**Kick-off memo: window cleaning robot**

We make components and small assemblies for household appliance brands, and we now want a finished product that we can supply under several labels. It is a robot that holds itself on upright glass and cleans it, for people with windows that are high, large or hard to reach. Plan for 100,000 a year.

What it must do:

- Work on framed panes from 350 x 350 mm upward, and turn round on the smallest.
- Clean one square metre in three minutes, to within 15 mm of straight frames.
- Carry 70 ml of detergent and wet the glass ahead of it, whichever way it travels.
- Use washable cloths that the owner changes without tools.
- Stay within 330 x 180 x 80 mm and 1.25 kg dry, so that one hand can place it.
- Start and stop by a button on top or by remote control.

Safety:

- If the mains fail, it holds on for at least 30 minutes. It must not slide when its travel stops.
- It hangs on a 4 mm safety rope. A fall on the slack rope pulls with 570 N.
- It meets frames with up to 40 N.

Supply: the 24 V, 3 A adapter that we already buy, with a 5.5 mm locking barrel plug and a 3.5 mm cord. The robot may draw 70 W.

Environment: wet glass, detergent, grit, and damp air inside the machine.

We have a tool room, machining, presswork, sheet metal, plastics and rubber moulding, casting, finishing and assembly lines. Our suppliers cover motors, gears, bearings, springs, fasteners, textiles, foams, glass, batteries, wiring and electronics.

# The design

## What the glass and the rope ask

With detergent the robot weighs 1.17 kg, or 11.5 N. The hardest travel is straight up wet glass. The hardest standstill is a mains failure, when the fan runs on a battery. The frame adds 40 N on a side, and the rope 570 N at one end.

## How to travel and wipe at once

Suction draws each end of the robot to the glass with about 31 N at 3.3 kPa.

| Choice | Option | At the brief's limits | Result |
|---|---|---|---|
| Travel | Two turning pads that walk on their own friction | All 31 N rest on the cloth. Its torque rises from 0.37 to 1.15 N m, and the motor gives 11 of its rated 12 mN m, or about 16 at 5 kPa | Out |
| | Flat cloth between two tracks | 25 mm tracks at the ends keep the cloth 25 mm from the frame; 15 is allowed | Out |
| | Turning pads, each with a wheel in its hub | The trailing arc of the pad wipes over the wheel's track | Chosen |
| Motors | Four, for pads and wheels apart | Two more at 60 g bring 1.1 kg to 1.22 of 1.25, before their worms, bearings and wires | Out, no margin left |
| | One at each end for both | Pads turn whenever the wheels do | Chosen |
| Suction | A fan over each hub | 55 mm of drive plus 32 mm of fan is 87 mm; 80 is allowed | Out |
| | One fan between the hubs | Fits under 71 mm, but a leak at one pad weakens both | Chosen |

The pads are 145.6 mm across at 146 mm centres. The wheels roll across the body and steer by their difference in speed.

## Sharing the suction between tyre and cloth

If the pad were fixed to the hub, the thickness of the cloth would set the load on the tyre. So the pad floats 0.7 mm down and 0.8 mm up, under a soft foam ring and a felt seal of 50 mm mean radius. Inside the seal, π x 50² x 3.3 kPa = 26 N act on the body. The foam passes 5 N to the pad, which leaves 21 N on the tyre and 10 N on the cloth.

Climbing, each tyre pulls half the weight (5.7 N) and the cloth's drag (about 3.4 N). That needs a friction of 9.1 / 21 = 0.43. If the tyre slips, the fan goes to 5 kPa, and 0.29 is enough.

## One worm, two wheels

A 370-size motor turns a brass worm with two acetal worm wheels.

- Pad: 36 x 78 / 10 = 281 to 1, so 21 rpm at 6,000 rpm.
- Wheel: 34 x 28 / 10 = 95 to 1, so 99 mm/s with a 30 mm tyre.

The pad asks about 0.48 N m and the wheel 9.1 N x 15 mm = 0.137 N m. With an estimated efficiency of 0.41, the motor gives (0.48 / 281 + 0.137 / 95) / 0.41 = 7.7 mN m, against 12 rated.

The worm's lead angle is 4.8°, so it should lock without a brake. A 683 ball bearing, held between a collar and an E-clip, takes its thrust both ways. Gears and motor lie in a greased case, apart from the wet air duct.

## Air that also holds without mains

The impeller is 62 mm across. At 23,000 rpm its rim runs at 74.7 m/s, and ½ x 1.2 x 74.7² gives 3.3 kPa. At 28,000 rpm it is 5 kPa. Air enters through slots in the hubs, passes the fan and leaves through slots under the base. The fan motor reaches 23,000 rpm from 12 V, so a 14.8 V, 0.65 Ah pack can feed it through a diode, without a converter.

## Feeling the frame, wetting the glass

A sprung paddle on each long side moves 3 mm and works a switch. A roller at its tip meets the frame first. At the ends the pads touch the frame, and the motor current shows it.

A mesh atomiser on each long side sprays ahead. The tank lies at the cord's end, which hangs low when the robot wipes sideways, so a small pump lifts the detergent.

## What each piece is made of

At 100,000 a year, moulds and press tools suit nearly everything.

| Pieces | Material | Process | What it asks of the shape |
|---|---|---|---|
| Base, shell, chamber cover, cloth holders, pods, paddles, tank and lid, nozzle cups, button ring | ABS | Injection moulding | 1° draft, 0.6° on deep ribs; 2.2 mm walls on base and shell |
| Hubs, fan housing | PC-ABS | Injection moulding | Gear posts and bush saddles open to the pull |
| Pad carriers, worm wheels, wheel rims, rollers | Acetal | Injection moulding | Worm wheels parted in mid-width, so that their helical teeth strip |
| Pad pinions, axle gears | PA6 | Injection moulding | Runs against acetal, not against itself |
| Impeller, shroud, button | PC | Injection moulding | Impeller in two halves, welded |
| Worms | Brass C360 | Turning | Bore and thread in one chucking |
| Axles, pad shafts | Stainless 304 | Cold heading | Flats formed by the die; the shaft's upper square is trimmed |
| Motor plates; rope anchor; badge | Galvanised steel; stainless 304; aluminium 5052 | Stamping | Flat blanks |
| Cloths; paddle springs | Microfibre; stainless 304 | Forming and sewing; coiling | Cloth 2 % under the holder's size; ten active coils |
| Main and button boards | FR4 | Placing and reflow; through-hole pins soldered afterwards | No pins above the battery |
| Tyres, nozzle rings, filler plug; grommets | Silicone; EPDM | Rubber moulding | Undercuts strip off |
| Seals, gaskets, glide rings, top panel | Foam, felt, PET, PC | Die cutting | Flat shapes |

Motors, bearings, bushes, switches, atomisers, pump, battery, speaker, handset and screws are bought.

## Wires and tubes

No wire crosses a turning joint. Each drive motor's lead leaves its gear case through a grommet. Headers differ by kind of load, so a motor's plug can't enter the fan's header. Silicone tubes of 2 mm bore run from the tank to the pump, and through a tee to both nozzles.

## Building and opening it

1. Fit seals and pad shafts to the base. Build each hub with wheel, gears and pad carrier, put it in from below, and drive its screws from above.
2. Lay in the motors, and screw down the chamber cover with its gasket.
3. Add fan, pump, nozzles, pods and tank, then the battery with the main board over it.
4. Plug in the shell's leads while it stands beside the base, and close it with ten screws from below.
5. Snap on the cloth holders. With these off, all ten screws can be reached.

## Check against the brief

| Target | Result | Verdict |
|---|---|---|
| 330 x 180 x 80 mm | 292 x 160 x 71 | Met |
| 1.25 kg dry | About 1.1 kg | Met |
| Turn on a 350 mm pane | Sweeps a 292 mm circle | Met |
| 1 m² in 3 min | 283 mm lane at 99 mm/s: 36 s, or 74 s with lanes 136 mm apart, plus turns | To be tested |
| Within 15 mm of straight frames | 4.5 mm with an end run along the frame. Driven straight at it, 80 - 68.3 = 11.7 mm, but only at the pads' foremost points | Met by a lap along the frame |
| 70 ml of detergent | 80 ml carried; about 68 reach the pump with the cord's end down | Met for carrying; 2 ml short in use |
| Spray ahead whichever way it travels | A nozzle on each long side, but going up or down the pump draws air from a part-empty tank | Met sideways; missed up and down |
| Washable cloths, changed without tools | Holder snaps on in any position; its microfibre cloth pulls off for washing | Met without tools; forces, and shrinkage in the wash, to be tested |
| Button and remote | Button switch and infrared receiver on a board under the top panel; a bought infrared handset with two AAA cells comes in the box | Met |
| Hold 30 min | 9.6 Wh / about 13.6 W = 42 min, or 41 with the diode's loss | To be tested |
| No sliding | Needs friction 11.5 / 62 = 0.19, and the worms to lock | To be tested |
| 570 N on the rope | A steel plate spreads it to about 4 MPa on the shell | To be tested by a drop |
| 40 N at a frame | Pod stops 15 MPa; a roller pin of 1.5 mm would bear about 250 MPa, while soft 304 yields at about 210, so it is 2 mm thick: 250 x (1.5 / 2)³ = 105 MPa | To be tested |
| 24 V, 3 A, 70 W | Fan at 5 kPa about 13.6 x (28 / 23)³ = 25 W, both motors at their 0.65 A limits 31 W, plus electronics; but the fan's driver alone may draw 2.8 A, and 2.8 x 24 + 31 = 98 W. So the main board holds its whole input to 2.9 A, or 2.9 x 24 = 69.6 W, slowing the drives first; with these stopped, the fan's 67.2 W still leave 2.4 W for the controller. The 3.5 mm cord ends in a socket for a 5.5 x 2.1 mm locking plug, whose bore and thread must be compared with the adapter's | To be tested |
| Wet glass, detergent, grit, damp air | Greased gear cases behind a gasket, varnished main board; detergent can crack ABS and PC under stress, so tank and impeller need a soak under load, and another plastic if they craze | To be tested |
| 100,000 a year | Moulded, stamped and headed pieces suit it; cavities, cycle times and assembly hours, and the turning of 200,000 worms, are still to be worked out | Not shown yet |

The model doesn't have the weighted hose named below yet: it still has the fixed tank outlet and the notch without sloping flanks. The handset and the adapter, which are bought complete, aren't drawn.

Weak spots, all still open:

- The cloths' rounded edges leave a 9 mm strip between the pads, which the next lane must cover; for that, lanes may lie at most 136 mm apart. Round pads also miss square corners, and the buyer has yet to say whether that will do.
- With the cord's end down, about 12 ml of detergent stays below the tank's outlet. When the robot climbs, its body lies across, and the pump draws air with 23 or 57 ml left, depending on which side is down. A hose with a weighted end, which follows the detergent from the tank's middle to either side, must replace the fixed outlet, and the notch in the tank's low end must get sloping flanks, or the weight catches behind it. The hose's length and softness, its weight and the slope of the flanks are still to be worked out. Trials in all positions must show that 70 ml reach the pump.
- The holding time depends on a felt saturated with wax, because dry felt leaks air. A leak test of the first samples decides it. As the felt wears and the pack ages, the robot also checks at each start that the pack can still hold it for 30 minutes: it sets the fan's draw at 3.3 kPa against the charge that a gauge chip finds in the pack, and refuses to travel if that is too little; trials with worn felts and aged packs must show that the check finds them.
- Tyre friction on soapy glass is an estimate. If samples measure less than 0.29, the tyre's rubber or tread must change.
- Stretched over its holder, a thick cloth may stand up to 1.5 mm farther out, and brush the other cloth and the pods. The holder's rim, and the cloth with it, must then shrink by as much, or the cloth get a thinner edge.

design.py (build123d, millimetres) builds the pieces and their assembly, and ends with product, the parts list, where each made piece names the folder of its shop programs. Its other words: bodies: what moves as one, the first standing still; joins: how the copies of a body hold; joints: a tree, each at 0 in the pose drawn; stops: copies that meet at the end of a range; couples: gears, screws, belts and cables; followers: pushed along until they touch; rolls: how it runs on the floor; springs: their two ends; cables: drawn only; order: each copy with the way it comes from, and how far; show: about six seconds of the product at work; along: threaded on before the wire is fixed; beside: lies by the product; yearly: how many are made in a year; spec: the ratings, loads, sizes and flows of such a product; drives: what moves each axis; tools: tool points with their payload. Part 1 of 3:

FILE: design.py
"""Twin-disc window cleaning robot. x runs across the body (the way it travels), y along it (button at -y), z away from the glass."""

import math
from functools import cache

from build123d import *


# ---- Housing -----------------------------------------------------------------
WALL = 2.2
THIN = 1.6  # ribs and the walls of small mouldings
DRAFT = 1.0
DEEP_DRAFT = 0.6  # tall ribs, bosses and bores
BASE_Z, SEAM_Z, TOP_Z = 22, 35, 71
FLOOR_Z = BASE_Z + WALL
BASE_TAPER = 4
LAP_H, LAP_T, LAP_PLAY = 2.4, 1.1, 0.15  # lapped rim of shell and base
SEAM = (69, 140, 65)  # an outline is half width, half length, end radius
# The shoulder: z, outline, and the half width at the waist, where it flattens toward the grips.
SHOULDER = [
    (43.5, 68.7, 139.7, 64.7, 68.7),
    (49, 66.3, 137.3, 62.3, 63.5),
    (54, 63.7, 134.9, 59.7, 58.7),
    (59, 60.6, 132, 56.7, 53.8),
    (63, 57.4, 129.1, 53.6, 49.8),
    (66.3, 53.4, 125.7, 49.9, 46.3),
    (68.6, 47.6, 121.2, 44.7, 42.8),
    (69.8, 39.2, 116, 37.2, 39.2),
]
WAIST_FROM, WAIST_TO = 30, 88
BEZEL, BEZEL_Z, RIM, LAND_SINK = (38.6, 115.4, 36.6), 70.6, (35.4, 112.6, 33.7), 0.3  # a raised frame, with a sunk land next to the panel
PANEL, PANEL_T, PANEL_PLAY = (33.7, 111, 32), 1, 0.2
PANEL_Z = TOP_Z - PANEL_T
BADGE_Y = 70.5
GRIP_X, GRIP_HALF, GRIP_Z, GRIP_CORNER, GRIP_COVE, GRIP_TAPER = 41, 62, 52, 17, 10, 10
GRIP_LEDGE_L, GRIP_LEDGE_Z = 78, 67.5
RECESS_Y, RECESS_Z, RECESS_W = 122, 55.5, 21  # where cord and rope leave
CORD_Z, CORD_X, CORD_D, ROPE_D = 60, 3.75, 3.5, 4
GROMMET_W, GROMMET_H = 14.2, 6.6
# Speaker holes: x, offset along y, diameter.
SPEAKER_AT, SPEAKER_D, SPEAKER_H, SPEAKER_Z = (-44.5, -70.5), 23, 4.5, 54.4
SPEAKER_HOLES = [(-43.5, 0, 3.2), (-43.5, 5.4, 3), (-43, 9.6, 1.4), (-48, 2.7, 2.6), (-47.6, 7.6, 1.4), (-52, 0, 1.5), (-51.8, 4.8, 1.4)]
BUTTON_AT, BUTTON_D, RING_D, RING_BORE, RING_SEAT_D, RING_SINK = (0, -69), 19.5, 27, 20, 22.6, 0.4
BUTTON_TRAVEL, BUTTON_PLAY = 0.3, 0.3  # the play keeps the cap from pressing its switch, whatever the tolerances
SHELL_BOSS_D, WELL_D, WELL_WALL = 5.8, 6.6, 1.5
# Screw wells of the base: x, y and the height at which the shell's boss stands on them.
WELLS = [(49.5, 22, 41), (-49.5, -22, 41), (61, -31, 35), (-61, 31, 35)]
WELLS += [(x, y, 46.5) for x in (-55, 55) for y in (-87, 81)] + [(0, -130, 48), (0, 130, 44)]
VENTS = [(side * x, -y) for x in (54, 57.2, 60.4) for side, y in ((1, 46), (1, 59), (-1, 59), (-1, 69.5))]  # exhaust slots
VENT_W, VENT_L = 2, 9
LABEL = (61, 22, 0.4)  # recess for the rating label
ANCHOR_W, ANCHOR_H, ANCHOR_T = 22, 11, 1.5  # steel plate that spreads the pull of rope and cord over the recess's wall
ANCHOR_Y = RECESS_Y - WALL - ANCHOR_T
STOP_L, STOP_NECK_D, CORD_STOP_D, ROPE_STOP_D = 7, 5, 6.2, 7  # nylon bushes, whose necks line the holes in that plate

# Thread-forming screws for plastics: diameter, pilot hole, clearance hole, boss.
BIG, BIG_PILOT, BIG_CLEAR, BIG_BOSS = 2.9, 2.3, 3.2, 5.8
SMALL, SMALL_PILOT, SMALL_CLEAR, SMALL_BOSS = 2.2, 1.7, 2.4, 4.5
PRESS = 0.08  # interference of a metal part in a moulded seat
RUN = 0.04  # play of a journal in its bush
PLAY = 0.2  # of a moulded wheel on its pin
GRIP = 0.1  # by which a rubber plug stands over its hole, on each side
PITCH_PLAY = 0.12  # by which each of a pair of locating holes is slotted both ways, as no two mouldings shrink alike

# ---- Drive unit: about its own pad axis, +y toward the robot's middle ---------
PAD_Y, PAD_D, PAD_BORE, PAD_H, CLOTH_T, HEM_R, STITCH_R = 73, 145.6, 73, 12.8, 3, 51, 40
ELASTIC_R, ELASTIC_W, ELASTIC_T = HEM_R + CLOTH_T, 5, 0.8  # sewn to the inside of the hem
HUB_Z, HUB_LIP_R, BARREL_R = 6.5, 33.8, 32
HUB_FLOOR = HUB_Z + THIN
GROOVE_R0, GROOVE_R1, GROOVE_Z, GROOVE_ARC = 21, 26.3, 9, 276
SLOT_R0, SLOT_R1, SLOT_PITCH, SLOT_ARC, SLOTS = 23.2, 25.6, 30, 21, 10
WHEEL_D, WHEEL_W, RIM_D, TREAD_RIBS, TREAD_DEPTH, TYRE_SHOULDER = 30, 15, 23, 52, 0.5, 0.9
TYRE_KEYS, KEY_W, KEY_H, TYRE_STRETCH = 12, 3.6, 1, 0.03
AXLE_Z = WHEEL_D / 2
WINDOW_X, WINDOW_Y = 13.3, 8
BULGE_W, BULGE_FLAT, BULGE_Z = 16.6, 7.2, 3.6
# Gearing: pad 36 x 78 / 10 = 281 to 1, wheel 34 x 28 / 10 = 95 to 1; at 6000 rpm that is 21 rpm and 99 mm/s at most
WORM_M, WORM_D, PAD_WORMWHEEL_Z, WHEEL_WORMWHEEL_Z, WORMWHEEL_W = 0.6, 7.2, 36, 34, 4.4
SPUR_M, LAY_PINION_Z, AXLE_GEAR_Z, GEAR_W, AXLE_GEAR_DEDENDUM = 0.7, 10, 28, 5, 1.1
RING_M, PAD_PINION_Z, RING_Z = 1, 10, 78
SHIFT, STUB, PRESSURE_ANGLE, BACKLASH = 0.4, 0.85, 20, 0.12  # STUB: addendum of the spur gears, in modules
LEAD = math.pi * WORM_M
GEAR_Y, WORM_Y, LAY_X = 20, 13.5, -6
LAY_Z = AXLE_Z + math.sqrt((SPUR_M * (LAY_PINION_Z + AXLE_GEAR_Z) / 2) ** 2 - LAY_X**2)
WORM_Z = LAY_Z + (WORM_D + WORM_M * WHEEL_WORMWHEEL_Z) / 2
SHAFT_Y = WORM_Y + (WORM_D + WORM_M * PAD_WORMWHEEL_Z) / 2
SHAFT_X = -math.sqrt((RING_M * (RING_Z - PAD_PINION_Z) / 2) ** 2 - SHAFT_Y**2)
SHAFT_AT = (SHAFT_X, SHAFT_Y)
MESH_ANGLE = math.degrees(math.atan2(SHAFT_Y, SHAFT_X))
LAY_ANGLE = math.degrees(math.atan2(-LAY_X, AXLE_Z - LAY_Z))
WORM_X, WORM_NECK_D, WORM_FROM, WORM_TO, WORM_COLLAR_D, WORM_SHOULDER, WORM_L, WORM_BORE_L = 3.5, 5.4, 3.5, 27, 4.2, 31.1, 35.8, 8.5
BEARING_BORE, BEARING_D, BEARING_W, BEARING_LIP_D = 3, 7, 3, 5.8  # ball bearing 683, which takes the worm's thrust both ways
CLIP_GROOVE_D, CLIP_D, CLIP_T, CLIP_PLAY = 1.9, 4.5, 0.5, 0.05  # E-clip DIN 6799
JOURNAL_D, BUSH_D, BUSH_L, FLANGE_D, FLANGE_T, SADDLE_T, SADDLE_W = 3, 5, 4, 7, 1, 2.4, 9  # flanged sintered bush 3 x 5 x 4
AXLE_AF, AXLE_FROM, AXLE_TO, AXLE_END = 3.5, -8, 22.8, 4.6
SADDLES_Y = (AXLE_FROM - 1.2 - SADDLE_T, AXLE_TO + 1.2)
BEARING_X, PEDESTAL_L, PEDESTAL_W = WORM_X - WORM_SHOULDER - BEARING_W / 2, 5.6, 10
LAY_PIN_D, LAY_PIN_L, LAY_PIN_Y, LAY_POST_W = 2, 16, 9.2, 5
LAY_WALLS_Y = ((WINDOW_Y, 11), (23.3, 26.5))
SHAFT_D, SHAFT_SQUARE, SLEEVE_D, SLEEVE_L, SHAFT_BOSS_Z = 4, 3, 7, 5, 36  # plain sintered bush 4 x 7 x 5
PINION_Z0, PINION_Z1 = 16.3, 21.7
SHAFT_SHOULDER_Z, SHAFT_TOP_Z = SHAFT_BOSS_Z + 0.2, WORM_Z + WORMWHEEL_W / 2
# The pad floats on its hub, so the thickness of the cloth changes neither the tyre's load nor the seal. Of the 31 N with which 3.3 kPa draw one end
# to the glass, 26 N act inside the felt seal, on the body. A foam ring passes 5 N of these on to the pad: the tyre bears 21 N and the cloth 10 N
FLOAT_DOWN, FLOAT_UP = 0.7, 0.8
SEAL_R0, SEAL_R1, SEAL_T, GLIDE_R0, GLIDE_R1, GLIDE_T = 48, 52, 2, 40.4, 43.6, 0.5
CUSHION_R0, CUSHION_T, CUSHION_FITTED, CUSHION_RIB_H = 47, 5, 3.4, 2.4
CARRIER_BORE_R, CARRIER_R, SNAP_R, WEB_Z, WEB_T, RING_R = 32.25, 34, 34.6, 13.4, 1.8, 43
CARRIER_Z, RING_TOP, SEAL_FACE_Z = HUB_FLOOR + FLOAT_DOWN, BASE_Z - GLIDE_T - FLOAT_UP, BASE_Z - CUSHION_FITTED - SEAL_T
# The holder seats under the carrier's flange, right below the felt, so that suction can't part the two and the foam holds them shut; its inner rings stand clear
SEAT_R, SEAT_W, SEAT_Z, SEAT_RELIEF = (SEAL_R0 + SEAL_R1) / 2, 1.2, SEAL_FACE_Z - 1.7, 0.3
# Pointed lugs of the carrier find their way between pointed dogs of the holder, however it is turned
LUGS, LUG_W, LUG_R0, LUG_R1, LUG_EAVE_Z, LUG_TIP_Z = 6, 4.6, 37, 39.2, 9.4, 6.8
DOGS, DOG_W, DOG_EAVE_Z, DOG_TIP_Z, STEADY_R = 36, 1.4, 11.4, 12.4, 39.8
# Between the lugs, six tapered spring arms catch the holder: each gives 0.5 mm at 3 N and 1 % strain; 15 N push it on, 45 N pull it straight off, 14 N peel it off at the rim
ARM_ARC, ARM_GAP, ARM_T, ARM_TIP_T, ARM_H, BARB_ARC, BARB_HOLD, ARM_WINDOW_R = 18, 2, 1.3, 0.9, 4, 4, 58, 35.4
HOLDER_T, HOLDER_BORE_R, HOLDER_SLEEVE_R, HOLDER_RIBS = 2, 34.75, 36.5, 18
HOLDER_R = PAD_D / 2 - CLOTH_T + 1.45  # the cloth is 2 % smaller than the rim over which it is pulled
HUB_SCREWS = [(28.3, 0), (14.2, 24.5), (-28.3, 0)]
MOTOR_X, MOTOR_D, MOTOR_L, MOTOR_BOSS_D, MOTOR_SHAFT_D, MOTOR_SHAFT_L, MOTOR_HOLES = 6.5, 24.4, 30.8, 6.4, 2, 10.5, 17  # face of a 370 motor
PLATE_T, PLATE_W, PLATE_Z, PLATE_UP = 1, 25, 31, 6
CRADLES_X, END_PLAY = (19, 33), 0.4  # of the motor's rotor, each way
# Gears and motor lie in a greased case of their own. A partition in the hub and an arch over the wheel shut it off from the wet air and the tyre
PARTITION_Y, PARTITION_T, PARTITION_ANGLE, GATE_W, GATE_BORE = 8.9, 1.4, 30, 6.6, 4.5
ARCH_R, ARCH_HALF, ARCH_T = WHEEL_D / 2 + 0.5, WHEEL_W / 2 + 0.4, 1.4
AIR_WINDOW = (-25, -17.6, -9.5, 2.8)

# ---- Air chamber and fan
DUCT_SIDE = [(-33, -17), (-44, -28), (-44, -84.5)]  # the duct leads the air from the hub past the gear case to the fan
CASE_SIDE = [(46.5, -84.5), (46.5, -43), (33, -30)]
BULKHEAD = [(-16.2, -84.5), (-16.2, -68.5), (-34.7, -68.5), (-34.7, -40.7), (-24, -30)]  # between the two
CHAMBER_WALL_T, CHAMBER_CORNER, DOWEL_AT, DOWEL_D = 1.7, 2.5, (40, -78), 2.5
CHAMBER_WALL_Z, GASKET_T, GASKET_W = 29.85, 2, 4
COVER_Z, COVER_T = 31.2, 1.8
COVER_TOP = COVER_Z + COVER_T
COVER_EARS = [(52, -72), (43.6, -32.4), (38.5, 14), (49.5, 73.5)]
HUMP_FROM, HUMP_TO, HUMP_W, HUMP_Z, GEAR_HUMP_Z, GEAR_HUMP_R, GEAR_HUMP_CORNER = 2.5, 43, 26.6, 53.6, 46, 12.1, 10
LEAD_X, LEAD_Z, LEAD_PITCH, LEAD_D, NOTCH_W, NOTCH_Z = 41, 27.6, 2.4, 1.1, 6.6, 25.8  # the motor's wires leave through a notch in the wall
IMPELLER_D, EYE_D, BLADES, BLADE_T, SHROUD_Z, SHROUD_T, BACK_Z, BACK_T, BLADE_SINK = 62, 18, 9, 1.4, 34, 1.4, 42.3, 1.5, 0.4
NECK_Z, NECK_GAP = 31.4, 0.5  # the shroud's neck runs in a trough of the cover
TONGUE_R, TONGUE_ANGLE, THROAT_R, OUTLET_L, VOLUTE_T = 32, 25, 35, 8, 1.7
FAN_Z, FAN_T, FAN_EAR, FAN_BOSS_D, FAN_VENT_D = 46.5, 2, 28, 6.1, 2.6
FAN_MOTOR_D, FAN_MOTOR_H, FAN_PILOT_D, FAN_HOLES_R, FAN_SHAFT_D, FAN_SHAFT_FLAT, FAN_SHAFT_Z = 36, 17, 12, 12, 3, 1, 36.5
FAN_JOURNAL_D, FAN_THREAD_L, WASHER_D, WASHER_T = 5, 5.5, 7, 0.5
TAP_AT, TAP_D, TAP_TOP, TAP_HOSE = (10.2, -80.3), 3, 36.8, (2.5, 4.5)  # pressure tap; bore and outside of its hose

# ---- Side pods ----------------------------------------------------------------
POD_X0, POD_X1, POD_W, POD_Z, POD_NOSE_W, POD_NOSE_Z, POD_KNEE_X = 34, 64, 34, 6, 15, 13.5, 46
POD_SCREWS, POD_SHELF_Z, POD_SCALLOP_R = [(44.5, 11.8), (44.5, -11.8)], 18, 4.3
POD_FLOOR, POD_TOP = POD_Z + THIN, POD_SHELF_Z + THIN
PADDLE_X0, PADDLE_X1, PADDLE_W, PADDLE_Z, PADDLE_T, PADDLE_BEND, PADDLE_BOW, PADDLE_CORNER, PADDLE_TRAVEL = 54, 79, 47, 3.4, 2, 9, 130, (19, 16), 3
PADDLE_UNDER, SKIRT_T = POD_TOP + 0.2, 1.4
ROLLER_X, ROLLER_Z, ROLLER_D, ROLLER_L, ROLLER_PIN_D, ROLLER_PIN_L = 75.4, 6.3, 9.2, 11.5, 2, 16  # the pin just passes the paddle's skirt on its way in
ROLLER_PIN_HOLE = ROLLER_PIN_D - 0.01
STOP_X0, STOP_X1, TONGUE_X, TONGUE_W = 60.4, 62.35, 43.5, 18.6
SPRING_X, SPRING_Z, SPRING_D, SPRING_WIRE, SPRING_L, SPRING_FREE, SPRING_COILS = 46, 15.6, 4.2, 0.35, 14.4, 18.4, 10
SWITCH_X, SWITCH, SWITCH_PEGS = 50.7, (6.5, 12.8, 5.8), [(52.4, 3.25), (52.4, -3.25)]
PLUNGER_Z, SWITCH_LEAD_X, SWITCH_LEAD_Y, SWITCH_HOLE_W = 11.5, 38.3, 4.6, 4.8
# The spring is laid in its trough at its free length. The paddle comes down beyond its end, slides in over the pod's wall and drops behind it
STOP_H, FINGER_W, FINGER_Z, PADDLE_LEAD_IN, CHEEK_Y, CHEEK_L = 2.4, 7, 10, 5, SPRING_D / 2 + 0.2, 7.4
FINGER_NOTCH = (STOP_X0, POD_X1 + 1, -FINGER_W / 2 - 0.4, FINGER_W / 2 + 0.4, POD_TOP, FINGER_Z + STOP_H - 0.2)  # in that wall
POD_TUBE_D, POD_PILOT_H = 4.6, 0.8

# ---- Spray --------------------------------------------------------------------
NOZZLE_AT, NOZZLE_TILT, NOZZLE_MOUTH_D, NOZZLE_FLARE = (57.9, 36.5, 29), 50, 8.4, 22
NOZZLE_PAD_X, NOZZLE_PAD_W, NOZZLE_PAD_Z, GROOVE = 46, 22.4, 19.3, 0.3
PIEZO_D, PIEZO_T, PIEZO_RING_D, PIEZO_RING_H, CUP_FLOOR, CUP_T = 16, 0.7, 18.6, 3.4, 2.9, 1.3
CUP_R, CUP_EAR_X, CUP_EAR_Y, CUP_EAR_Z, CUP_EAR_W, BUTTRESS_T = PIEZO_RING_D / 2 + 0.25, 60, 13.3, 34.6, 7.2, 1.3
BARB_D, BARB_RIDGE_D, BARB_TIP_D, BARB_BORE, BARB_L = 2.6, 2.9, 1.9, 0.8, 6  # for tube of 2 mm bore
TANK_R, TANK_Y, TANK_NOTCH_W, TANK_NOTCH_Y, TANK_Z, TANK_T = 57, 87.5, 13, 123, 51.4, 1.5
OUTLET_AT, OUTLET_SIZE, OUTLET_TOP = (18.5, 119.5, 55.8), 6.4, 58.4  # at the tank's low end when the robot is on the pane, cord down
PUMP, PUMP_Y, PUMP_PORT, PUMP_PORT_L = (11.9, 30, 13.9), 47, 3, 4
PUMP_AT = (OUTLET_AT[0], PUMP_Y, GEAR_HUMP_Z + COVER_T + 0.2 + PUMP[2] / 2)
PUMP_EARS, PUMP_EAR_T = [(-9, 5), (9, 5)], 1.5
PUMP_SCREWS = [(PUMP_AT[0] + x, PUMP_Y + y) for x, y in PUMP_EARS]
TEE_AT, TEE_ARM, TUBE_D = (PUMP_AT[0], 74.6, PUMP_AT[2] - PUMP_PORT), 6, 3.5
TANK_SCREWS = [(-20, 80.5), (20, 80.5)]
FILLER_AT, FILLER_BORE, FILLER_Z, FILLER_RECESS_D, FILLER_ANGLE = (-44, 96), 7, 60.5, 13, 155
FLAP_L, FLAP_W, FLAP_DROOP, SPOUT_D, FILLER_SEAL_T = 10, 7, 35, 10.8, 3
SPOUT_Z = TANK_Z + TANK_T + FILLER_SEAL_T * 2 / 3

# ---- Electrics
BATTERY, BATTERY_Y, TAPE_T, BATTERY_PAD_T = (68, 35, 18), -106.5, 1, 3
BOARD_Z, BOARD_T, BOARD_HALF_W, BOARD_Y0, BOARD_Y1, BOARD_CHAMFER = 45.5, 1.6, 46, -76, -123, (20, 15)
BOARD_COVER_SCREWS, BOARD_POST_SCREWS = [(-20, -80.5), (20, -80.5)], [(-38.5, -106), (38.5, -106)]
BOARD_TOP = BOARD_Z + BOARD_T
# Plugs on the main board: x, y, turn, JST series, pins. Each kind of load has a housing of its own, so none fits another's header.
# XH and PH have pins through the board and stand beside the battery; GH and SH are surface-mounted, so the underside is smooth above it.
PLUGS = {
    "supply": (-30, -80.5, 0, "XH", 2), "fan": (-6, -80.5, 0, "XH", 4), "battery": (41, -93.5, 90, "XH", 3), "button": (6, -101, 180, "GH", 5),
    "front motor": (40, -80.5, 90, "PH", 2), "rear motor": (-41.5, -87.5, 90, "PH", 2), "right nozzle": (20, -119, 0, "GH", 3), "left nozzle": (-20, -119, 0, "GH", 3),
    "right switch": (29.5, -80.5, 0, "GH", 2), "left switch": (-41.5, -97, 90, "GH", 2), "speaker": (-30, -114.5, 0, "SH", 2), "pump": (16, -88, 0, "GH", 4),
}
SERIES = {"XH": (2.5, 2.4, 5.75, 9.8), "PH": (2, 1.9, 4.5, 8), "GH": (1.25, 3.25, 4.25, 7.3), "SH": (1, 2, 2.9, 6.3)}  # pitch, length over the pins, width, height with the plug in
KEY_BOARD_Z, KEY_BOARD_T, KEY_BOARD_W, KEY_BOARD_Y0, KEY_BOARD_Y1, KEY_SCREW_X = 61, 1.2, 38, 8, -22, 15.2  # y from the button's centre
KEY_PLUG_Y, EYE_AT, EYE_WINDOW_D = -16.5, (13.5, -15.5), 6
TACT, TACT_H, TACT_STEM_H = 6, 2.6, 0.9
SHELL_CEILING = 68

# ---- Shared shapes -----------------------------------------------------------
UP = (Align.CENTER, Align.CENTER, Align.MIN)
CUT = Mode.SUBTRACT
TWICE = [Rot(0, 0, 0), Rot(0, 0, 180)]
DRIVES = [turn * Pos(0, -PAD_Y, 0) for turn in TWICE]  # front, rear
NOZZLE = Pos(NOZZLE_AT) * Rot(0, -NOZZLE_TILT, 0)  # z points from the nozzle's seat into the robot


def tan(degrees):
    return math.tan(math.radians(degrees))


def polar(r, degrees):
    return r * math.cos(math.radians(degrees)), r * math.sin(math.radians(degrees))


def both(points):
    """The points, and the same half a turn round the robot's middle."""
    return [*points, *[(-x, -y) for x, y in points]]


def inset(outline, by):
    return tuple(size - by for size in outline)


def side_arc(half_w, half_l, r):
    """Radius of an outline's long side, and the angle at which it runs into the round end."""
    reach = ((half_l - r) ** 2 + (half_w - r) ** 2) / (2 * (half_w - r))
    return reach + r, math.degrees(math.asin((half_l - r) / reach))


def plan(outline, z=0, waist=None):
    """The body's outline at height z: round ends and gently bowed sides, drawn in to `waist` in the middle."""
    half_w, half_l, r = outline
    side_r, angle = side_arc(*outline)
    angle = angle if waist is None else 15
    x, y = polar(r, angle)
    y += half_l - r
    end = Edge.make_three_point_arc((x, y, z), (0, half_l, z), (-x, y, z))
    if waist is None:
        side = Edge.make_three_point_arc((x, -y, z), (half_w, 0, z), (x, y, z))
    else:
        points = []
        for along in (y * k / 7 for k in range(-6, 7)):
            t = min(max((WAIST_TO - abs(along)) / (WAIST_TO - WAIST_FROM), 0), 1)
            bowed = half_w - side_r + math.sqrt(side_r**2 - along**2)
            points.append(Vector(bowed - (half_w - waist) * t * t * (3 - 2 * t), along, z))
        ways = [Vector(s * tan(angle), 1, 0) * (y / 7) for s in (1, -1)]
        side = Edge.make_spline([Vector(x, -y, z), *points, Vector(x, y, z)], ways, parameters=list(range(15)), scale=False)
    return Face(Wire([side, end, side.rotate(Axis.Z, 180), end.rotate(Axis.Z, 180)]))


def drafted(face, z0, z1, draft=DRAFT):
    """A flat outline raised or sunk from z0 to z1, narrowing as it goes."""
    face = face.moved(Pos(0, 0, z0 - face.center().Z))
    face = face if face.normal_at().Z * (z1 - z0) > 0 else -face
    way = Vector(0, 0, z1 - z0)
    return Solid.extrude_taper(face, way, draft) if draft else Solid.extrude(face, way)


def oblong(x0, x1, y0, y1, corner=0):
    face = Face.make_rect(abs(x1 - x0), abs(y1 - y0)).moved(Pos((x0 + x1) / 2, (y0 + y1) / 2))
    return face.fillet_2d(corner, face.vertices()) if corner else face


def block(x0, x1, y0, y1, z0, z1, draft=DRAFT, corner=0):
    """A rib, pad or pocket with its root at z0."""
    return drafted(oblong(x0, x1, y0, y1, corner), z0, z1, draft)


def rod(start, way, d, length):
    return Solid.make_cylinder(d / 2, length, Plane(start, z_dir=way))


def pegs(points, d, z0, z1, draft=DEEP_DRAFT):
    """Round bosses or holes, d across at z0 and narrowing toward z1."""
    h, planes = abs(z1 - z0), [Plane((x, y, z0), z_dir=(0, 0, z1 - z0)) for x, y in points]
    return [Solid.make_cone(d / 2, d / 2 - h * tan(draft), h, p) if draft else Solid.make_cylinder(d / 2, h, p) for p in planes]


def turned(profile, angle=360):
    """A solid of revolution about z from (radius, z) corners; a third number rounds that corner."""
    face = Face(Wire.make_polygon([(p[0], 0, p[1]) for p in profile]))
    for r, z, radius in (p for p in profile if len(p) > 2):
        face = face.fillet_2d(radius, [face.vertices().sort_by_distance((r, 0, z))[0]])
    return Solid.revolve(face, angle, Axis.Z)


def eased(solid, radius, end):
    """The solid with the edges of its lowest (0) or highest (-1) face rounded."""
    return solid.fillet(radius, solid.faces().sort_by(Axis.Z)[end].outer_wire().edges())


def sector(profile, start, angle):
    return turned(profile, angle).rotate(Axis.Z, start)


def cored(d, z0, z1):
    """The profile of a cored hole with a lead-in."""
    way = math.copysign(1, z1 - z0)
    return [(0, z0), (d / 2 + 0.4, z0), (d / 2 + 0.03, z0 + way * 0.4), (d / 2 + 0.03 - abs(z1 - z0) * tan(DEEP_DRAFT), z1), (0, z1)]


def pilots(points, d, z0, z1):
    """Cored holes for thread-forming screws."""
    return [Pos(x, y) * turned(cored(d, z0, z1)) for x, y in points]


def locating_holes(at, profile):
    """A pair of holes across the robot's middle, slotted along the line between them."""
    end = Pos(PITCH_PLAY, 0) * sector(profile, -90, 180)
    side = Solid.extrude(Face(Wire.make_polygon([(-PITCH_PLAY, r, z) for r, z in profile])), (2 * PITCH_PLAY, 0, 0))
    slot = end.fuse(side, TWICE[1] * end, TWICE[1] * side)
    return [Pos(x, y) * Rot(0, 0, math.degrees(math.atan2(y, x))) * slot for x, y in both([at])]


def lead_in(d, z, way, size=0.3):
    """The chamfer at the mouth of a bore that runs from z along `way`."""
    return pegs([(0, 0)], d + 2 * size, z, z + way * (size + 0.1), 45)[0]


def polygon(points, corner=0):
    face = Face(Wire.make_polygon([(x, y, 0) for x, y in points]))
    return face.fillet_2d(corner, face.vertices()) if corner else face


def grown(face, by):
    return Face(face.outer_wire().offset_2d(by))


def pointed(x0, x1, width, root, eave, tip):
    """A radial lug with straight flanks and a roof that leads it past its mate."""
    lean = abs(eave - root) * tan(DEEP_DRAFT)
    rows = ((root, 0, width / 2), (eave, lean, width / 2 - lean), (tip, lean + 0.1, 0.12))
    return Solid.make_loft([oblong(x0 + less, x1 - less, -half, half).moved(Pos(0, 0, z)).outer_wire() for z, less, half in rows], ruled=True)


def flats(sides, across):
    return polygon([polar(across / 2 / math.cos(math.pi / sides), 360 * (k + (sides == 4) / 2) / sides) for k in range(sides)])


def teeth(module, count, shift=0.0, phase=0.0, thin=BACKLASH / 2, addendum=1.0, dedendum=1.25, flare=0.0, round_root=False):
    """An involute gear's outline, with a tooth centred on `phase`; below the base circle `flare` widens its foot, or a round root joins it to the next."""
    pitch, alpha = module * count / 2, math.radians(PRESSURE_ANGLE)
    base, tip, root = pitch * math.cos(alpha), pitch + (addendum + shift) * module, pitch - (dedendum - shift) * module
    width = module * (math.pi / 2 + 2 * shift * math.tan(alpha)) - thin

    def half(r):
        roll = math.acos(min(base / r, 1))
        return math.degrees(width / 2 / pitch + math.tan(alpha) - alpha - math.tan(roll) + roll)

    foot, step, edges = max(base, root), 360 / count, []
    radii, heel = [foot + (tip - foot) * (k / 4) ** 1.5 for k in range(5)], half(foot) + math.degrees(flare / root)
    for middle in (phase + k * step for k in range(count)):
        for side in (-1, 1):
            edges.append(Edge.make_spline([Vector(polar(r, middle + side * half(r))) for r in radii]))
            if root < foot and not round_root:
                edges.append(Edge.make_line(polar(root, middle + side * heel), polar(foot, middle + side * half(foot))))
        edges.append(Edge.make_three_point_arc(*(polar(tip, middle + side * half(tip)) for side in (-1, 0, 1))))
        r, angle = (foot, half(foot)) if round_root else (root, heel)
        edges.append(Edge.make_three_point_arc(polar(r, middle + angle), polar(root, middle + step / 2), polar(r, middle + step - angle)))
    return Face(Wire(edges))


# ---- Shell -------------------------------------------------------------------
def shoulder_inside(wall):
    """The shoulder's rows, moved in by a wall thickness."""
    rows = []
    for k, (z, half_w, half_l, r, waist) in enumerate(SHOULDER):
        a, b = SHOULDER[max(k - 1, 0)], SHOULDER[min(k + 1, len(SHOULDER) - 1)]
        lean, waist_lean = math.atan2(a[3] - b[3], b[0] - a[0]), math.atan2(a[4] - b[4], b[0] - a[0])
        drop, step = wall * math.sin(lean), wall * math.cos(lean)
        waist_step = (wall - drop * math.sin(waist_lean)) / math.cos(waist_lean)
        rows.append((z - drop, *inset((half_w, half_l, r), step), waist - waist_step))
    return rows


@cache
def dome(wall=0):
    """The shell's outer body, or with a wall the room inside it."""
    rows = shoulder_inside(wall) if wall else SHOULDER
    sections = [plan(row[1:4], row[0], row[4]) for row in rows]
    foot = inset(SEAM, wall)
    with BuildPart() as body:
        loft([plan(foot, SEAM_Z - bool(wall), foot[0]), sections[0]], ruled=True)
        loft(sections)
        if not wall:
            loft([sections[-1], plan(BEZEL, BEZEL_Z, BEZEL[0]), plan(RIM, TOP_Z, RIM[0])], ruled=True)
    return body.part


def grips(wall=0):
    """The two finger hollows, grown by a wall thickness."""
    top = TOP_Z + 1
    pocket = block(GRIP_X - wall, 100, -GRIP_HALF - wall, GRIP_HALF + wall, top, GRIP_Z - wall, GRIP_TAPER, GRIP_CORNER + wall)
    return [place * eased(pocket, GRIP_COVE + wall, 0) for place in TWICE]


def cord_recess(wall=0, reach=24):
    """The flaring hollow at the badge end, grown by a wall thickness."""
    sections = []
    for y, flare in ((RECESS_Y - wall, 0), (RECESS_Y + reach, reach)):
        half, floor = RECESS_W / 2 + wall + flare * tan(8), RECESS_Z - wall - flare * tan(DRAFT)
        face = Face(Wire.make_polygon([(-half, y, floor), (half, y, floor), (half - 2, y, TOP_Z + 4), (2 - half, y, TOP_Z + 4)]))
        sections.append(face.fillet_2d(5.5 + wall, face.vertices().group_by(Axis.Z)[0]).outer_wire())
    return Solid.make_loft(sections, ruled=True)


def speaker_holes():
    spots = {(x, SPEAKER_AT[1] + side * along, d) for x, along, d in SPEAKER_HOLES for side in (1, -1)}
    return [pegs([(x, y)], d + 0.1, TOP_Z, SPEAKER_Z + 2)[0] for x, y, d in sorted(spots)]


def grip_ledges():
    ledge = eased(block(GRIP_X - 0.5, GRIP_X + 1.7, -GRIP_LEDGE_L / 2, GRIP_LEDGE_L / 2, GRIP_LEDGE_Z - 5, GRIP_LEDGE_Z, DRAFT, 0.95), 0.7, -1)
    return [place * ledge for place in TWICE]


def grommet_outline(grow=0):
    """The oblong of the cord's hole, about its own centre."""
    return oblong(-GROMMET_W / 2 - grow, GROMMET_W / 2 + grow, -GROMMET_H / 2 - grow, GROMMET_H / 2 + grow, GROMMET_H / 2 + grow - 0.3)


FILLER = Pos(*FILLER_AT, FILLER_Z) * Rot(0, 0, FILLER_ANGLE)  # x points down the shoulder
CORD_HOLE = Pos(0, RECESS_Y, CORD_Z) * Rot(-90, 0, 0)  # z points out of the shell
KEY_SCREWS = [(side * KEY_SCREW_X, BUTTON_AT[1]) for side in (-1, 1)]


def shell_fittings():
    """Bosses, the speaker's ring, the filler's spout and the anchor plate's pocket: all that hangs from the shell's inside"""
    key_top = KEY_BOARD_Z + KEY_BOARD_T
    with BuildPart() as fittings:
        for x, y, z in WELLS:
            add(pegs([(x, y)], SHELL_BOSS_D + 2 * (TOP_Z - z) * tan(DEEP_DRAFT), TOP_Z, z))
        add(pegs(KEY_SCREWS, SMALL_BOSS, TOP_Z, key_top) + pegs([FILLER_AT], SPOUT_D, FILLER_Z, SPOUT_Z))
        seat = [(SPEAKER_D / 2 - 0.5, TOP_Z), (SPEAKER_D / 2 - 0.3, SPEAKER_Z), (SPEAKER_D / 2 + 0.1, SPEAKER_Z), (SPEAKER_D / 2 + 0.15, SPEAKER_Z - 1.2)]
        add(Pos(SPEAKER_AT) * turned([*seat, (SPEAKER_D / 2 + 1.1, SPEAKER_Z - 1.2), (SPEAKER_D / 2 + 1.3, TOP_Z)]))
        half, foot, top = ANCHOR_W / 2 + 0.25, CORD_Z - ANCHOR_H / 2 + 2, CORD_Z + ANCHOR_H / 2 + 0.15
        add(block(-half - THIN, half + THIN, ANCHOR_Y - 1.9, RECESS_Y - 1, TOP_Z, foot, DEEP_DRAFT))
        add([block(-x, x, y, RECESS_Y, foot, top, DEEP_DRAFT) for x, y in ((half, ANCHOR_Y - 0.25), (half - 2.2, ANCHOR_Y - 3))], mode=CUT)
        for x, y, z in WELLS:
            add(pilots([(x, y)], BIG_PILOT, z, z + 9), mode=CUT)
        add(pilots(KEY_SCREWS, SMALL_PILOT, key_top, SHELL_CEILING), mode=CUT)
    return fittings.part


@cache
def shell_outside():
    """The shell's outer body with its hollows and the recess for the panel."""
    with BuildPart() as body:
        add(dome())
        add([*grips(), cord_recess()], mode=CUT)
        add(grip_ledges())
        add([drafted(plan(inset(PANEL, -more)), TOP_Z + 1, z, 0) for more, z in ((PANEL_PLAY, PANEL_Z), (1.4, TOP_Z - LAND_SINK))], mode=CUT)
        add(pegs([BUTTON_AT], RING_D + 0.3, TOP_Z, PANEL_Z - RING_SINK, 0), mode=CUT)
        add(pegs([FILLER_AT], FILLER_RECESS_D + 0.4, TOP_Z, FILLER_Z, DRAFT), mode=CUT)
        add(FILLER * block(0, FILLER_RECESS_D, -FLAP_W / 2 - 0.5, FLAP_W / 2 + 0.5, TOP_Z - FILLER_Z, 0), mode=CUT)  # way for the plug's flap, and for what spills
    return body.part


@cache
def shell_room():
    """The room under the shell."""
    with BuildPart() as room:
        add(dome(WALL))
        add(block(-50, 50, -130, 130, SHELL_CEILING, TOP_Z, 0), mode=CUT)
        add([*grips(WALL), cord_recess(WALL)], mode=CUT)
        add(pegs([FILLER_AT], FILLER_RECESS_D + 2 * THIN + 0.4, TOP_Z, FILLER_Z - THIN, DRAFT), mode=CUT)
        add(drafted(plan(inset(SEAM, LAP_T)), SEAM_Z - 2, SEAM_Z + LAP_H + LAP_PLAY, DRAFT))
        add(shell_fittings(), mode=CUT)
    return room.part


def shell_openings():
    holes = pegs([BUTTON_AT], RING_SEAT_D, TOP_Z, SHELL_CEILING - 0.5, 0)
    holes += pegs([(BUTTON_AT[0] + EYE_AT[0], BUTTON_AT[1] + EYE_AT[1])], EYE_WINDOW_D, TOP_Z, SHELL_CEILING - 0.5, 0)  # the remote shines through the panel
    holes += pegs([FILLER_AT], FILLER_BORE + 0.1, FILLER_Z + 1, SPOUT_Z - 0.5)
    return [*holes, *speaker_holes()]


def make_shell():
    with BuildPart() as shell:
        add(shell_outside())
        add(shell_room(), mode=CUT)
        add(shell_openings(), mode=CUT)
        add(CORD_HOLE * drafted(grommet_outline(), 0.5, -WALL - 0.5), mode=CUT)
    return shell.part


def make_panel():
    with BuildPart() as panel:
        with BuildSketch():
            add(plan(PANEL))
            split(bisect_by=Plane((0, BADGE_Y - 0.05, 0), z_dir=(0, -1, 0)))
            with Locations(BUTTON_AT):
                Circle(RING_D / 2 + 0.15, mode=CUT)
        extrude(amount=PANEL_T, dir=(0, 0, 1))
    return panel.part


def make_badge():
    with BuildPart() as badge:
        with BuildSketch() as outline:
            add(plan(PANEL))
            split(bisect_by=Plane((0, BADGE_Y + 0.05, 0), z_dir=(0, 1, 0)))
            fillet(outline.vertices().group_by(Axis.Y)[0], 0.6)
        extrude(amount=PANEL_T, dir=(0, 0, 1))
    return badge.part


def make_button_ring():
    """Guides the button; z = 0 is the floor of the panel's recess."""
    low, seat = SHELL_CEILING - PANEL_Z - 0.2, RING_SEAT_D / 2 - 0.05
    with BuildPart() as ring:
        add(turned([(RING_BORE / 2, low), (seat - 0.3, low), (seat, low + 0.3), (seat, -RING_SINK), (RING_D / 2, -RING_SINK), (RING_D / 2, PANEL_T, 0.3), (RING_BORE / 2 + 0.05, PANEL_T, 0.3)]))
    return ring.part


def make_button():
    """A smoked cap, through which the status light shows, with a stop flange and a stem down to the switch; z = 0 is its top."""
    r, stop = BUTTON_D / 2, SHELL_CEILING - 0.2 - BUTTON_PLAY - TOP_Z
    stem = KEY_BOARD_Z + KEY_BOARD_T + TACT_H + TACT_STEM_H - TOP_Z
    with BuildPart() as button:
        add(turned([(0, 0), (r - 1, 0), (r - 0.05, -0.5), (r, stop), (r + 1.5, stop), (r + 1.5, stop - 1.1), (r - 1.2, stop - 1.1), (r - 1.3, -THIN, 0.4), (0, -THIN)]))
        add(pegs([(0, 0)], 2, -THIN, stem, DRAFT))
    return button.part


def make_cord_grommet():
    """The lead's maker threads it on before the plug is crimped; the plug passes the shell's hole ahead of it."""
    with BuildPart() as grommet:
        add([drafted(grommet_outline(GRIP), 0, -WALL), drafted(grommet_outline(0.8), 0, 1.2, 0)])
        add([rod((x, 0, -5), (0, 0, 1), d, 10) for x, d in ((-CORD_X, CORD_D), (CORD_X, ROPE_D))], mode=CUT)
    return grommet.part


def make_anchor_plate():
    """A fall on the slack rope pulls with about 570 N: 33 MPa under the rope's bush, about 110 MPa in the plate and 4 MPa on the shell behind it.
    The cord's hole is open to the edge, so that the plate slips over the finished lead"""
    with BuildPart() as plate:
        with BuildSketch():
            RectangleRounded(ANCHOR_W, ANCHOR_H, 2)
            with GridLocations(2 * CORD_X, 1, 2, 1):
                Circle(STOP_NECK_D / 2 + 0.1, mode=CUT)
            with Locations((-CORD_X, -ANCHOR_H / 2)):
                Rectangle(CORD_D + 0.2, ANCHOR_H, mode=CUT)
        extrude(amount=ANCHOR_T)
    return plate.part


# ---- Base --------------------------------------------------------------------
def chamber(grow):
    """The outline of duct and gear cases together, grown outward from the middle of their wall."""
    return grown(polygon(both(DUCT_SIDE + CASE_SIDE), CHAMBER_CORNER), grow)


def chamber_rooms(less):
    """The duct and the two gear cases, drawn in from the middle of their walls."""
    duct, case = both(DUCT_SIDE + BULKHEAD + CASE_SIDE[-1:]), CASE_SIDE + BULKHEAD[::-1]
    return [grown(polygon(points, CHAMBER_CORNER), -less) for points in (duct, case, [(-x, -y) for x, y in case])]


def tub(by, z):
    return drafted(plan(inset(SEAM, by)), SEAM_Z, z, BASE_TAPER)


def nozzle_cone(length=24):
    """The flaring recess through which a nozzle sprays."""
    return NOZZLE * turned([(0, 0), (NOZZLE_MOUTH_D / 2, 0), (NOZZLE_MOUTH_D / 2 + length * tan(NOZZLE_FLARE), -length), (0, -length)])


def nozzle_drop(length=14):
    """Under its widest line the recess falls straight to the underside"""
    lean = -tan(NOZZLE_FLARE) / tan(NOZZLE_TILT)
    radii = [(NOZZLE_MOUTH_D / 2 + depth * tan(NOZZLE_FLARE), depth) for depth in (0, length)]
    half = [(r * lean, r * math.sqrt(1 - lean**2) + 0.1, -depth) for r, depth in radii]
    roof = Face(Wire.make_polygon([*half, *[(x, -y, z) for x, y, z in reversed(half)]]))
    return Solid.extrude(NOZZLE * roof, (0, 0, -length))


def nozzle_mound():
    """The wall round that recess, which ends in the seat of the nozzle's ring"""
    sections = []
    for depth in (0, 16):
        r = NOZZLE_MOUTH_D / 2 + 2 + depth * tan(NOZZLE_FLARE)
        legs = Wire.make_polygon([(0, r, -depth), (-14, r, -depth), (-14, -r, -depth), (0, -r, -depth)], close=False)
        sections.append(Wire([*legs.edges(), Edge.make_three_point_arc((0, -r, -depth), (r, 0, -depth), (0, r, -depth))]))
    keep = block(NOZZLE_AT[0] - 4.4, 80, 20, 53, NOZZLE_PAD_Z + 1, SEAM_Z)
    beside_pad = [block(40, 80, NOZZLE_AT[1] + side * (NOZZLE_PAD_W / 2 - 0.8), NOZZLE_AT[1] + side * 20, 0, BASE_Z + 1, 0) for side in (-1, 1)]
    return (NOZZLE * Solid.make_loft(sections, ruled=True)) & keep & tub(WALL / 2, NOZZLE_PAD_Z).cut(*beside_pad)


CUP_SCREWS = [(CUP_EAR_X, NOZZLE_AT[1] + side * CUP_EAR_Y) for side in (-1, 1)]


def buttress(y):
    """Ties a boss of the nozzle's cup to the side wall, and rises behind the cup's ear, which bears on it with 20 N: under 5 MPa"""
    ear = CUP_EAR_X - CUP_EAR_W / 2
    tie = block(CUP_EAR_X - 7.5, 80, y - BUTTRESS_T / 2, y + BUTTRESS_T / 2, FLOOR_Z, CUP_EAR_Z, DEEP_DRAFT) & tub(WALL / 2, BASE_Z)
    stop = block(CUP_EAR_X - 7.3, ear, y - BUTTRESS_T / 2 + 0.12, y + BUTTRESS_T / 2 - 0.12, CUP_EAR_Z, CUP_EAR_Z + THIN + 0.6, 0)
    return tie + stop.chamfer(0.6, None, [stop.edges().filter_by(Axis.Y).group_by(Axis.Z)[-1].sort_by(Axis.X)[-1]])


def motor_body(grow=0):
    return rod((MOTOR_X, WORM_Y, WORM_Z), (1, 0, 0), MOTOR_D + grow, MOTOR_L)


def wheel_arch(wall=0):
    """The room over the wheel, or grown by a wall."""
    r, half = ARCH_R + wall, ARCH_HALF + wall
    drum = turned([(0, -half - 0.4), (r, -half, 1 + wall), (r, half, 1 + wall), (0, half + 0.4)])
    return (Pos(0, 0, AXLE_Z) * Rot(90, 0, 0) * drum) & block(-20, 20, -20, 20, BASE_Z + wall, SEAM_Z, 0)


def pedestal(root):
    """Half of the seat of the worm's bearing, with a lip on each side of the outer ring."""
    post = block(BEARING_X - PEDESTAL_L / 2, BEARING_X + PEDESTAL_L / 2, WORM_Y - PEDESTAL_W / 2, WORM_Y + PEDESTAL_W / 2, root, WORM_Z, DEEP_DRAFT)
    return post.cut(*(rod((BEARING_X - length / 2, WORM_Y, WORM_Z), (1, 0, 0), d, length) for d, length in ((BEARING_D, BEARING_W + 0.06), (BEARING_LIP_D, 2 * PEDESTAL_L))))

def drive_frame():
    """What the base carries for one drive, above and below its floor"""
    with BuildPart() as frame:
        for (y0, y1), x0 in zip(LAY_WALLS_Y, (-12, -15)):  # bridges over the lay pin, on which the motor plate stands
            add(block(x0, MOTOR_X - 0.05, y0, y1, FLOOR_Z, PLATE_Z, DEEP_DRAFT))
            add(block(MOTOR_X - PLATE_T - 2.1, MOTOR_X - PLATE_T - 0.1, y0 + 0.3, y1 - 0.3, PLATE_Z, PLATE_Z + 4))
        add(pegs([SHAFT_AT], SLEEVE_D + 3.4, FLOOR_Z, SHAFT_BOSS_Z))
        add([pedestal(FLOOR_Z), wheel_arch(ARCH_T) - motor_body(0.2)])
        add(block(BEARING_X + 2, BEARING_X + 9, WORM_Y - 0.7, WORM_Y + 0.7, FLOOR_Z, WORM_Z - 6, DEEP_DRAFT))
        add([block(x, x + THIN, WORM_Y - 10, WORM_Y + 10, FLOOR_Z, WORM_Z - 5, DEEP_DRAFT) for x in CRADLES_X])
        add(block(MOTOR_X + MOTOR_L + 0.05, MOTOR_X + MOTOR_L + 0.05 + SADDLE_T, WORM_Y - 6, WORM_Y + 6, FLOOR_Z, WORM_Z - 6, DEEP_DRAFT))  # places the motor
        add(motor_body(), mode=CUT)
        for y, x0 in zip(SADDLES_Y, (-SADDLE_W / 2, LAY_X + LAY_POST_W / 2 + 0.1)):  # caps over the axle's bushes
            add(block(x0, SADDLE_W / 2, y, y + SADDLE_T, BASE_Z, AXLE_Z))
        add(rod((0, -20, AXLE_Z), (0, 1, 0), BUSH_D, 50), mode=CUT)
        gate = block(-GATE_W / 2, GATE_W / 2, PARTITION_Y - PARTITION_T / 2, PARTITION_Y + PARTITION_T / 2, BASE_Z, AXLE_Z, DEEP_DRAFT)  # shuts the hub's partition over the axle
        add(gate - rod((0, 0, AXLE_Z), (0, 1, 0), GATE_BORE, 20))
        rib = [(CUSHION_R0 - 1.4, BASE_Z), (CUSHION_R0, BASE_Z), (CUSHION_R0 - 0.05, BASE_Z - CUSHION_RIB_H, 0.4), (CUSHION_R0 - 1.35, BASE_Z - CUSHION_RIB_H)]
        add(turned(rib))  # centres the foam ring, and backs it against the suction
        r = BARREL_R - THIN - 0.2  # pilot for the hub
        spigot = [(r - 1.4, BASE_Z), (r, BASE_Z), (r, BASE_Z - 1.5), (r - 0.4, BASE_Z - 2), (r - 1.4, BASE_Z - 2)]
        add([sector(spigot, start, angle) for start, angle in ((-150, 120), (9, 16), (155, 16))])
    return frame.part


def drive_windows():
    """Openings in the floor for the air and for the gears; the wheel's arch, the pedestal's core, and blind seats for the lay pin and the pad shaft's bushes"""
    (near0, near1), (far0, far1) = LAY_WALLS_Y
    gears = polygon([(-17.5, near1), (13, near1), (13, 19.5), (9, far0), (-11.5, far0), (-11.5, 17), (-17.5, 17)])
    cuts = [block(*AIR_WINDOW, FLOOR_Z, BASE_Z, 0, 1.5), drafted(gears, FLOOR_Z, BASE_Z, 0), wheel_arch()]
    cuts += [block(BEARING_X - 1.3, BEARING_X + 1.3, WORM_Y - 3.4, WORM_Y + 3.4, BASE_Z, WORM_Z - BEARING_D / 2 - THIN, DEEP_DRAFT, 0.6)]
    cuts += [block(LAY_X - LAY_POST_W / 2 - 0.1, LAY_X + LAY_POST_W / 2 + 0.1, y0, y1, BASE_Z, LAY_Z, DEEP_DRAFT) for y0, y1 in ((near0 - 0.5, near1 + 0.5), (far0 - 0.5, far1 + 0.3))]
    cuts += [rod((LAY_X, LAY_PIN_Y - 0.1, LAY_Z), (0, 1, 0), LAY_PIN_D, LAY_PIN_L + 0.2)]
    seat, waist = (SLEEVE_D - PRESS) / 2, SHAFT_D / 2 + 0.8
    lower = [(0, BASE_Z), (seat + 0.3, BASE_Z), (seat, BASE_Z + 0.3), (seat, BASE_Z + SLEEVE_L), (waist, BASE_Z + SLEEVE_L)]
    upper = [(waist + 0.05, SHAFT_BOSS_Z - SLEEVE_L), (seat, SHAFT_BOSS_Z - SLEEVE_L), (seat, SHAFT_BOSS_Z - 0.3), (seat + 0.3, SHAFT_BOSS_Z), (0, SHAFT_BOSS_Z)]
    return [*cuts, Pos(SHAFT_AT) * turned(lower + upper), *pegs(HUB_SCREWS, BIG_CLEAR, FLOOR_Z, BASE_Z, 0)]


def make_base():
    pad_y0, pad_y1 = NOZZLE_AT[1] - NOZZLE_PAD_W / 2, NOZZLE_AT[1] + NOZZLE_PAD_W / 2
    with BuildPart() as base:
        add(eased(tub(0, BASE_Z), 1.5, 0))
        pad = eased(tub(0, NOZZLE_PAD_Z) & block(NOZZLE_PAD_X - 0.3, 80, pad_y0, pad_y1, SEAM_Z, NOZZLE_PAD_Z, DRAFT, 4), 1, 0)
        add([turn * pad for turn in TWICE])
        seams = [block(60, 80, y, y + side * 1.5 * GROOVE, BASE_Z + 1.5, SEAM_Z, 0) - tub(GROOVE, BASE_Z - 1) for y, side in ((pad_y0, -1), (pad_y1, 1))]
        add([turn * seam for turn in TWICE for seam in seams], mode=CUT)
        add(eased(tub(WALL, FLOOR_Z), 0.6, 0), mode=CUT)
        add(drafted(plan(inset(SEAM, LAP_T + LAP_PLAY)), SEAM_Z, SEAM_Z + LAP_H) - drafted(plan(inset(SEAM, WALL)), SEAM_Z, SEAM_Z + LAP_H, 0))
        add(block(-LABEL[0] / 2, LABEL[0] / 2, -LABEL[1] / 2, LABEL[1] / 2, BASE_Z, BASE_Z + LABEL[2], DRAFT, 2), mode=CUT)
        # Nozzle seats
        sump = block(NOZZLE_PAD_X + 1.5, 65, pad_y0 + 1.9, pad_y1 - 1.9, FLOOR_Z, NOZZLE_PAD_Z + 1.5, DRAFT, 2)
        add([turn * sump for turn in TWICE], mode=CUT)
        mound = nozzle_mound()
        add([turn * mound for turn in TWICE])
        add(pegs(both(CUP_SCREWS), SMALL_BOSS, FLOOR_Z, CUP_EAR_Z))
        add([turn * buttress(y) for turn in TWICE for _, y in CUP_SCREWS])
        add([turn * cut for turn in TWICE for cut in (nozzle_cone(), nozzle_drop())], mode=CUT)
        # Walls of duct and gear cases, the vanes that carry their cover and the posts that locate it
        wall = drafted(chamber(CHAMBER_WALL_T / 2), FLOOR_Z, CHAMBER_WALL_Z, DEEP_DRAFT)
        rooms = [drafted(room, CHAMBER_WALL_Z, FLOOR_Z, DEEP_DRAFT) for room in chamber_rooms(CHAMBER_WALL_T / 2 - 0.1)]
        notch = block(LEAD_X, LEAD_X + 10, WORM_Y - NOTCH_W / 2, WORM_Y + NOTCH_W / 2, CHAMBER_WALL_Z, NOTCH_Z)
        add([wall.cut(*rooms, *(place * notch for place in DRIVES)), *(block(x - 0.7, x + 0.7, -12, 12, FLOOR_Z, COVER_Z, DEEP_DRAFT) for x in (-20, 20))])
        add(pegs(both([DOWEL_AT]), BIG_BOSS - 0.4, FLOOR_Z, COVER_Z - 0.2))
        add(locating_holes(DOWEL_AT, cored(DOWEL_D, COVER_Z - 0.2, FLOOR_Z + 1)), mode=CUT)
        frame = drive_frame()
        add([solid.moved(place) for place in DRIVES for solid in frame.solids()])
        # Bosses and the battery's cradle
        add(pegs(both(COVER_EARS), BIG_BOSS, FLOOR_Z, COVER_Z) + pegs(both(POD_SCREWS), SMALL_BOSS, FLOOR_Z, FLOOR_Z + 4.5))
        add(pegs(BOARD_POST_SCREWS, BIG_BOSS + 0.3, FLOOR_Z, BOARD_Z))
        half_x, half_y = BATTERY[0] / 2 + 0.2, BATTERY[1] / 2 + 0.2
        add([block(side * half_x, side * (half_x + 1.4), BATTERY_Y + y - 3, BATTERY_Y + y + 3, FLOOR_Z, FLOOR_Z + 9, DEEP_DRAFT) for side in (-1, 1) for y in (-10, 9)])
        add([block(x - 5, x + 5, BATTERY_Y + side * half_y, BATTERY_Y + side * (half_y + 1.4), FLOOR_Z, FLOOR_Z + 9, DEEP_DRAFT) for side in (-1, 1) for x in (-18, 18)])
        # Wells for the screws of the shell
        for x, y, z in WELLS:
            add(pegs([(x, y)], WELL_D + 2 * WELL_WALL, FLOOR_Z - 1, z))
            if z == SEAM_Z:
                add(block(x, math.copysign(SEAM[0] - 2, x), y - 2.5, y + 2.5, FLOOR_Z - 1, z - 0.5))
        add([pegs([(x, y)], d, BASE_Z, top, draft)[0] for x, y, z in WELLS for d, top, draft in ((WELL_D, z - 2, DEEP_DRAFT), (BIG_CLEAR, z, 0))], mode=CUT)
        add(pilots(both(COVER_EARS), BIG_PILOT, COVER_Z, BASE_Z + 1) + pilots(BOARD_POST_SCREWS, BIG_PILOT, BOARD_Z, FLOOR_Z + 1), mode=CUT)
        add(pilots(both(CUP_SCREWS), SMALL_PILOT, CUP_EAR_Z, FLOOR_Z) + pilots(both(POD_SCREWS), SMALL_PILOT, BASE_Z + POD_PILOT_H + 0.1, FLOOR_Z + 4.5), mode=CUT)
        add(pegs(both(POD_SCREWS), POD_TUBE_D + 0.15, BASE_Z, BASE_Z + POD_PILOT_H + 0.1), mode=CUT)
        add([place * cut for place in DRIVES for cut in drive_windows()], mode=CUT)
        add([block(x - VENT_W / 2, x + VENT_W / 2, y - VENT_L / 2, y + VENT_L / 2, FLOOR_Z, BASE_Z, 0, 0.8) for x, y in both(VENTS)], mode=CUT)
        add([turn * block(SWITCH_LEAD_X - SWITCH_HOLE_W / 2, SWITCH_LEAD_X + SWITCH_HOLE_W / 2, -6, 6, FLOOR_Z, BASE_Z, 0, 1) for turn in TWICE], mode=CUT)
    return base.part


# ---- Hub, pad ring and cloth ---------------------------------------------------
def partition():
    """The wall across the hub between the intake, with the wheel, and the gears"""
    sides = []
    for side in (-1, 1):
        y, shift = PARTITION_Y + side * PARTITION_T / 2, side * PARTITION_T / 2 / math.cos(math.radians(PARTITION_ANGLE))
        x, rim_y = polar(BARREL_R - 1, PARTITION_ANGLE)
        half = [((y - shift) / tan(PARTITION_ANGLE), y), (x - shift * 0.43, rim_y + shift * 0.75)]
        sides += [*[(-u, v) for u, v in half[::-1]], *half][::-side]
    gate = block(-GATE_W / 2 - 0.1, GATE_W / 2 + 0.1, 0, 20, BASE_Z, AXLE_Z, DEEP_DRAFT)
    return drafted(polygon(sides), HUB_FLOOR, BASE_Z, DEEP_DRAFT).cut(gate, rod((0, 0, AXLE_Z), (0, 1, 0), GATE_BORE, 20))


def bulge():
    """Over the axle's gear: three facets with blended edges, and an outer end that follows the hub's round."""
    top, half = HUB_Z + 1, GEAR_W / 2 + 1.9
    flank = BULGE_W / 2 + (top - HUB_Z) * (BULGE_W - BULGE_FLAT) / 2 / (HUB_Z - BULGE_Z)
    with BuildPart() as lump:
        with BuildSketch(Plane.XZ.offset(half - GEAR_Y)):
            Polygon((-flank, top), (-BULGE_FLAT / 2, BULGE_Z), (BULGE_FLAT / 2, BULGE_Z), (flank, top), align=None)
        extrude(amount=-3 * half)
        add(pegs([(0, 0)], 2 * (GEAR_Y + half + 1), top, 0, 3), mode=Mode.INTERSECT)
        fillet([edge for edge in lump.edges() if edge.center().Z < top - 0.1 and edge.geom_type != GeomType.LINE or abs(edge.center().Y - GEAR_Y + half) < 0.01 and edge.center().Z < top - 0.1], 0.7)
    return lump.part
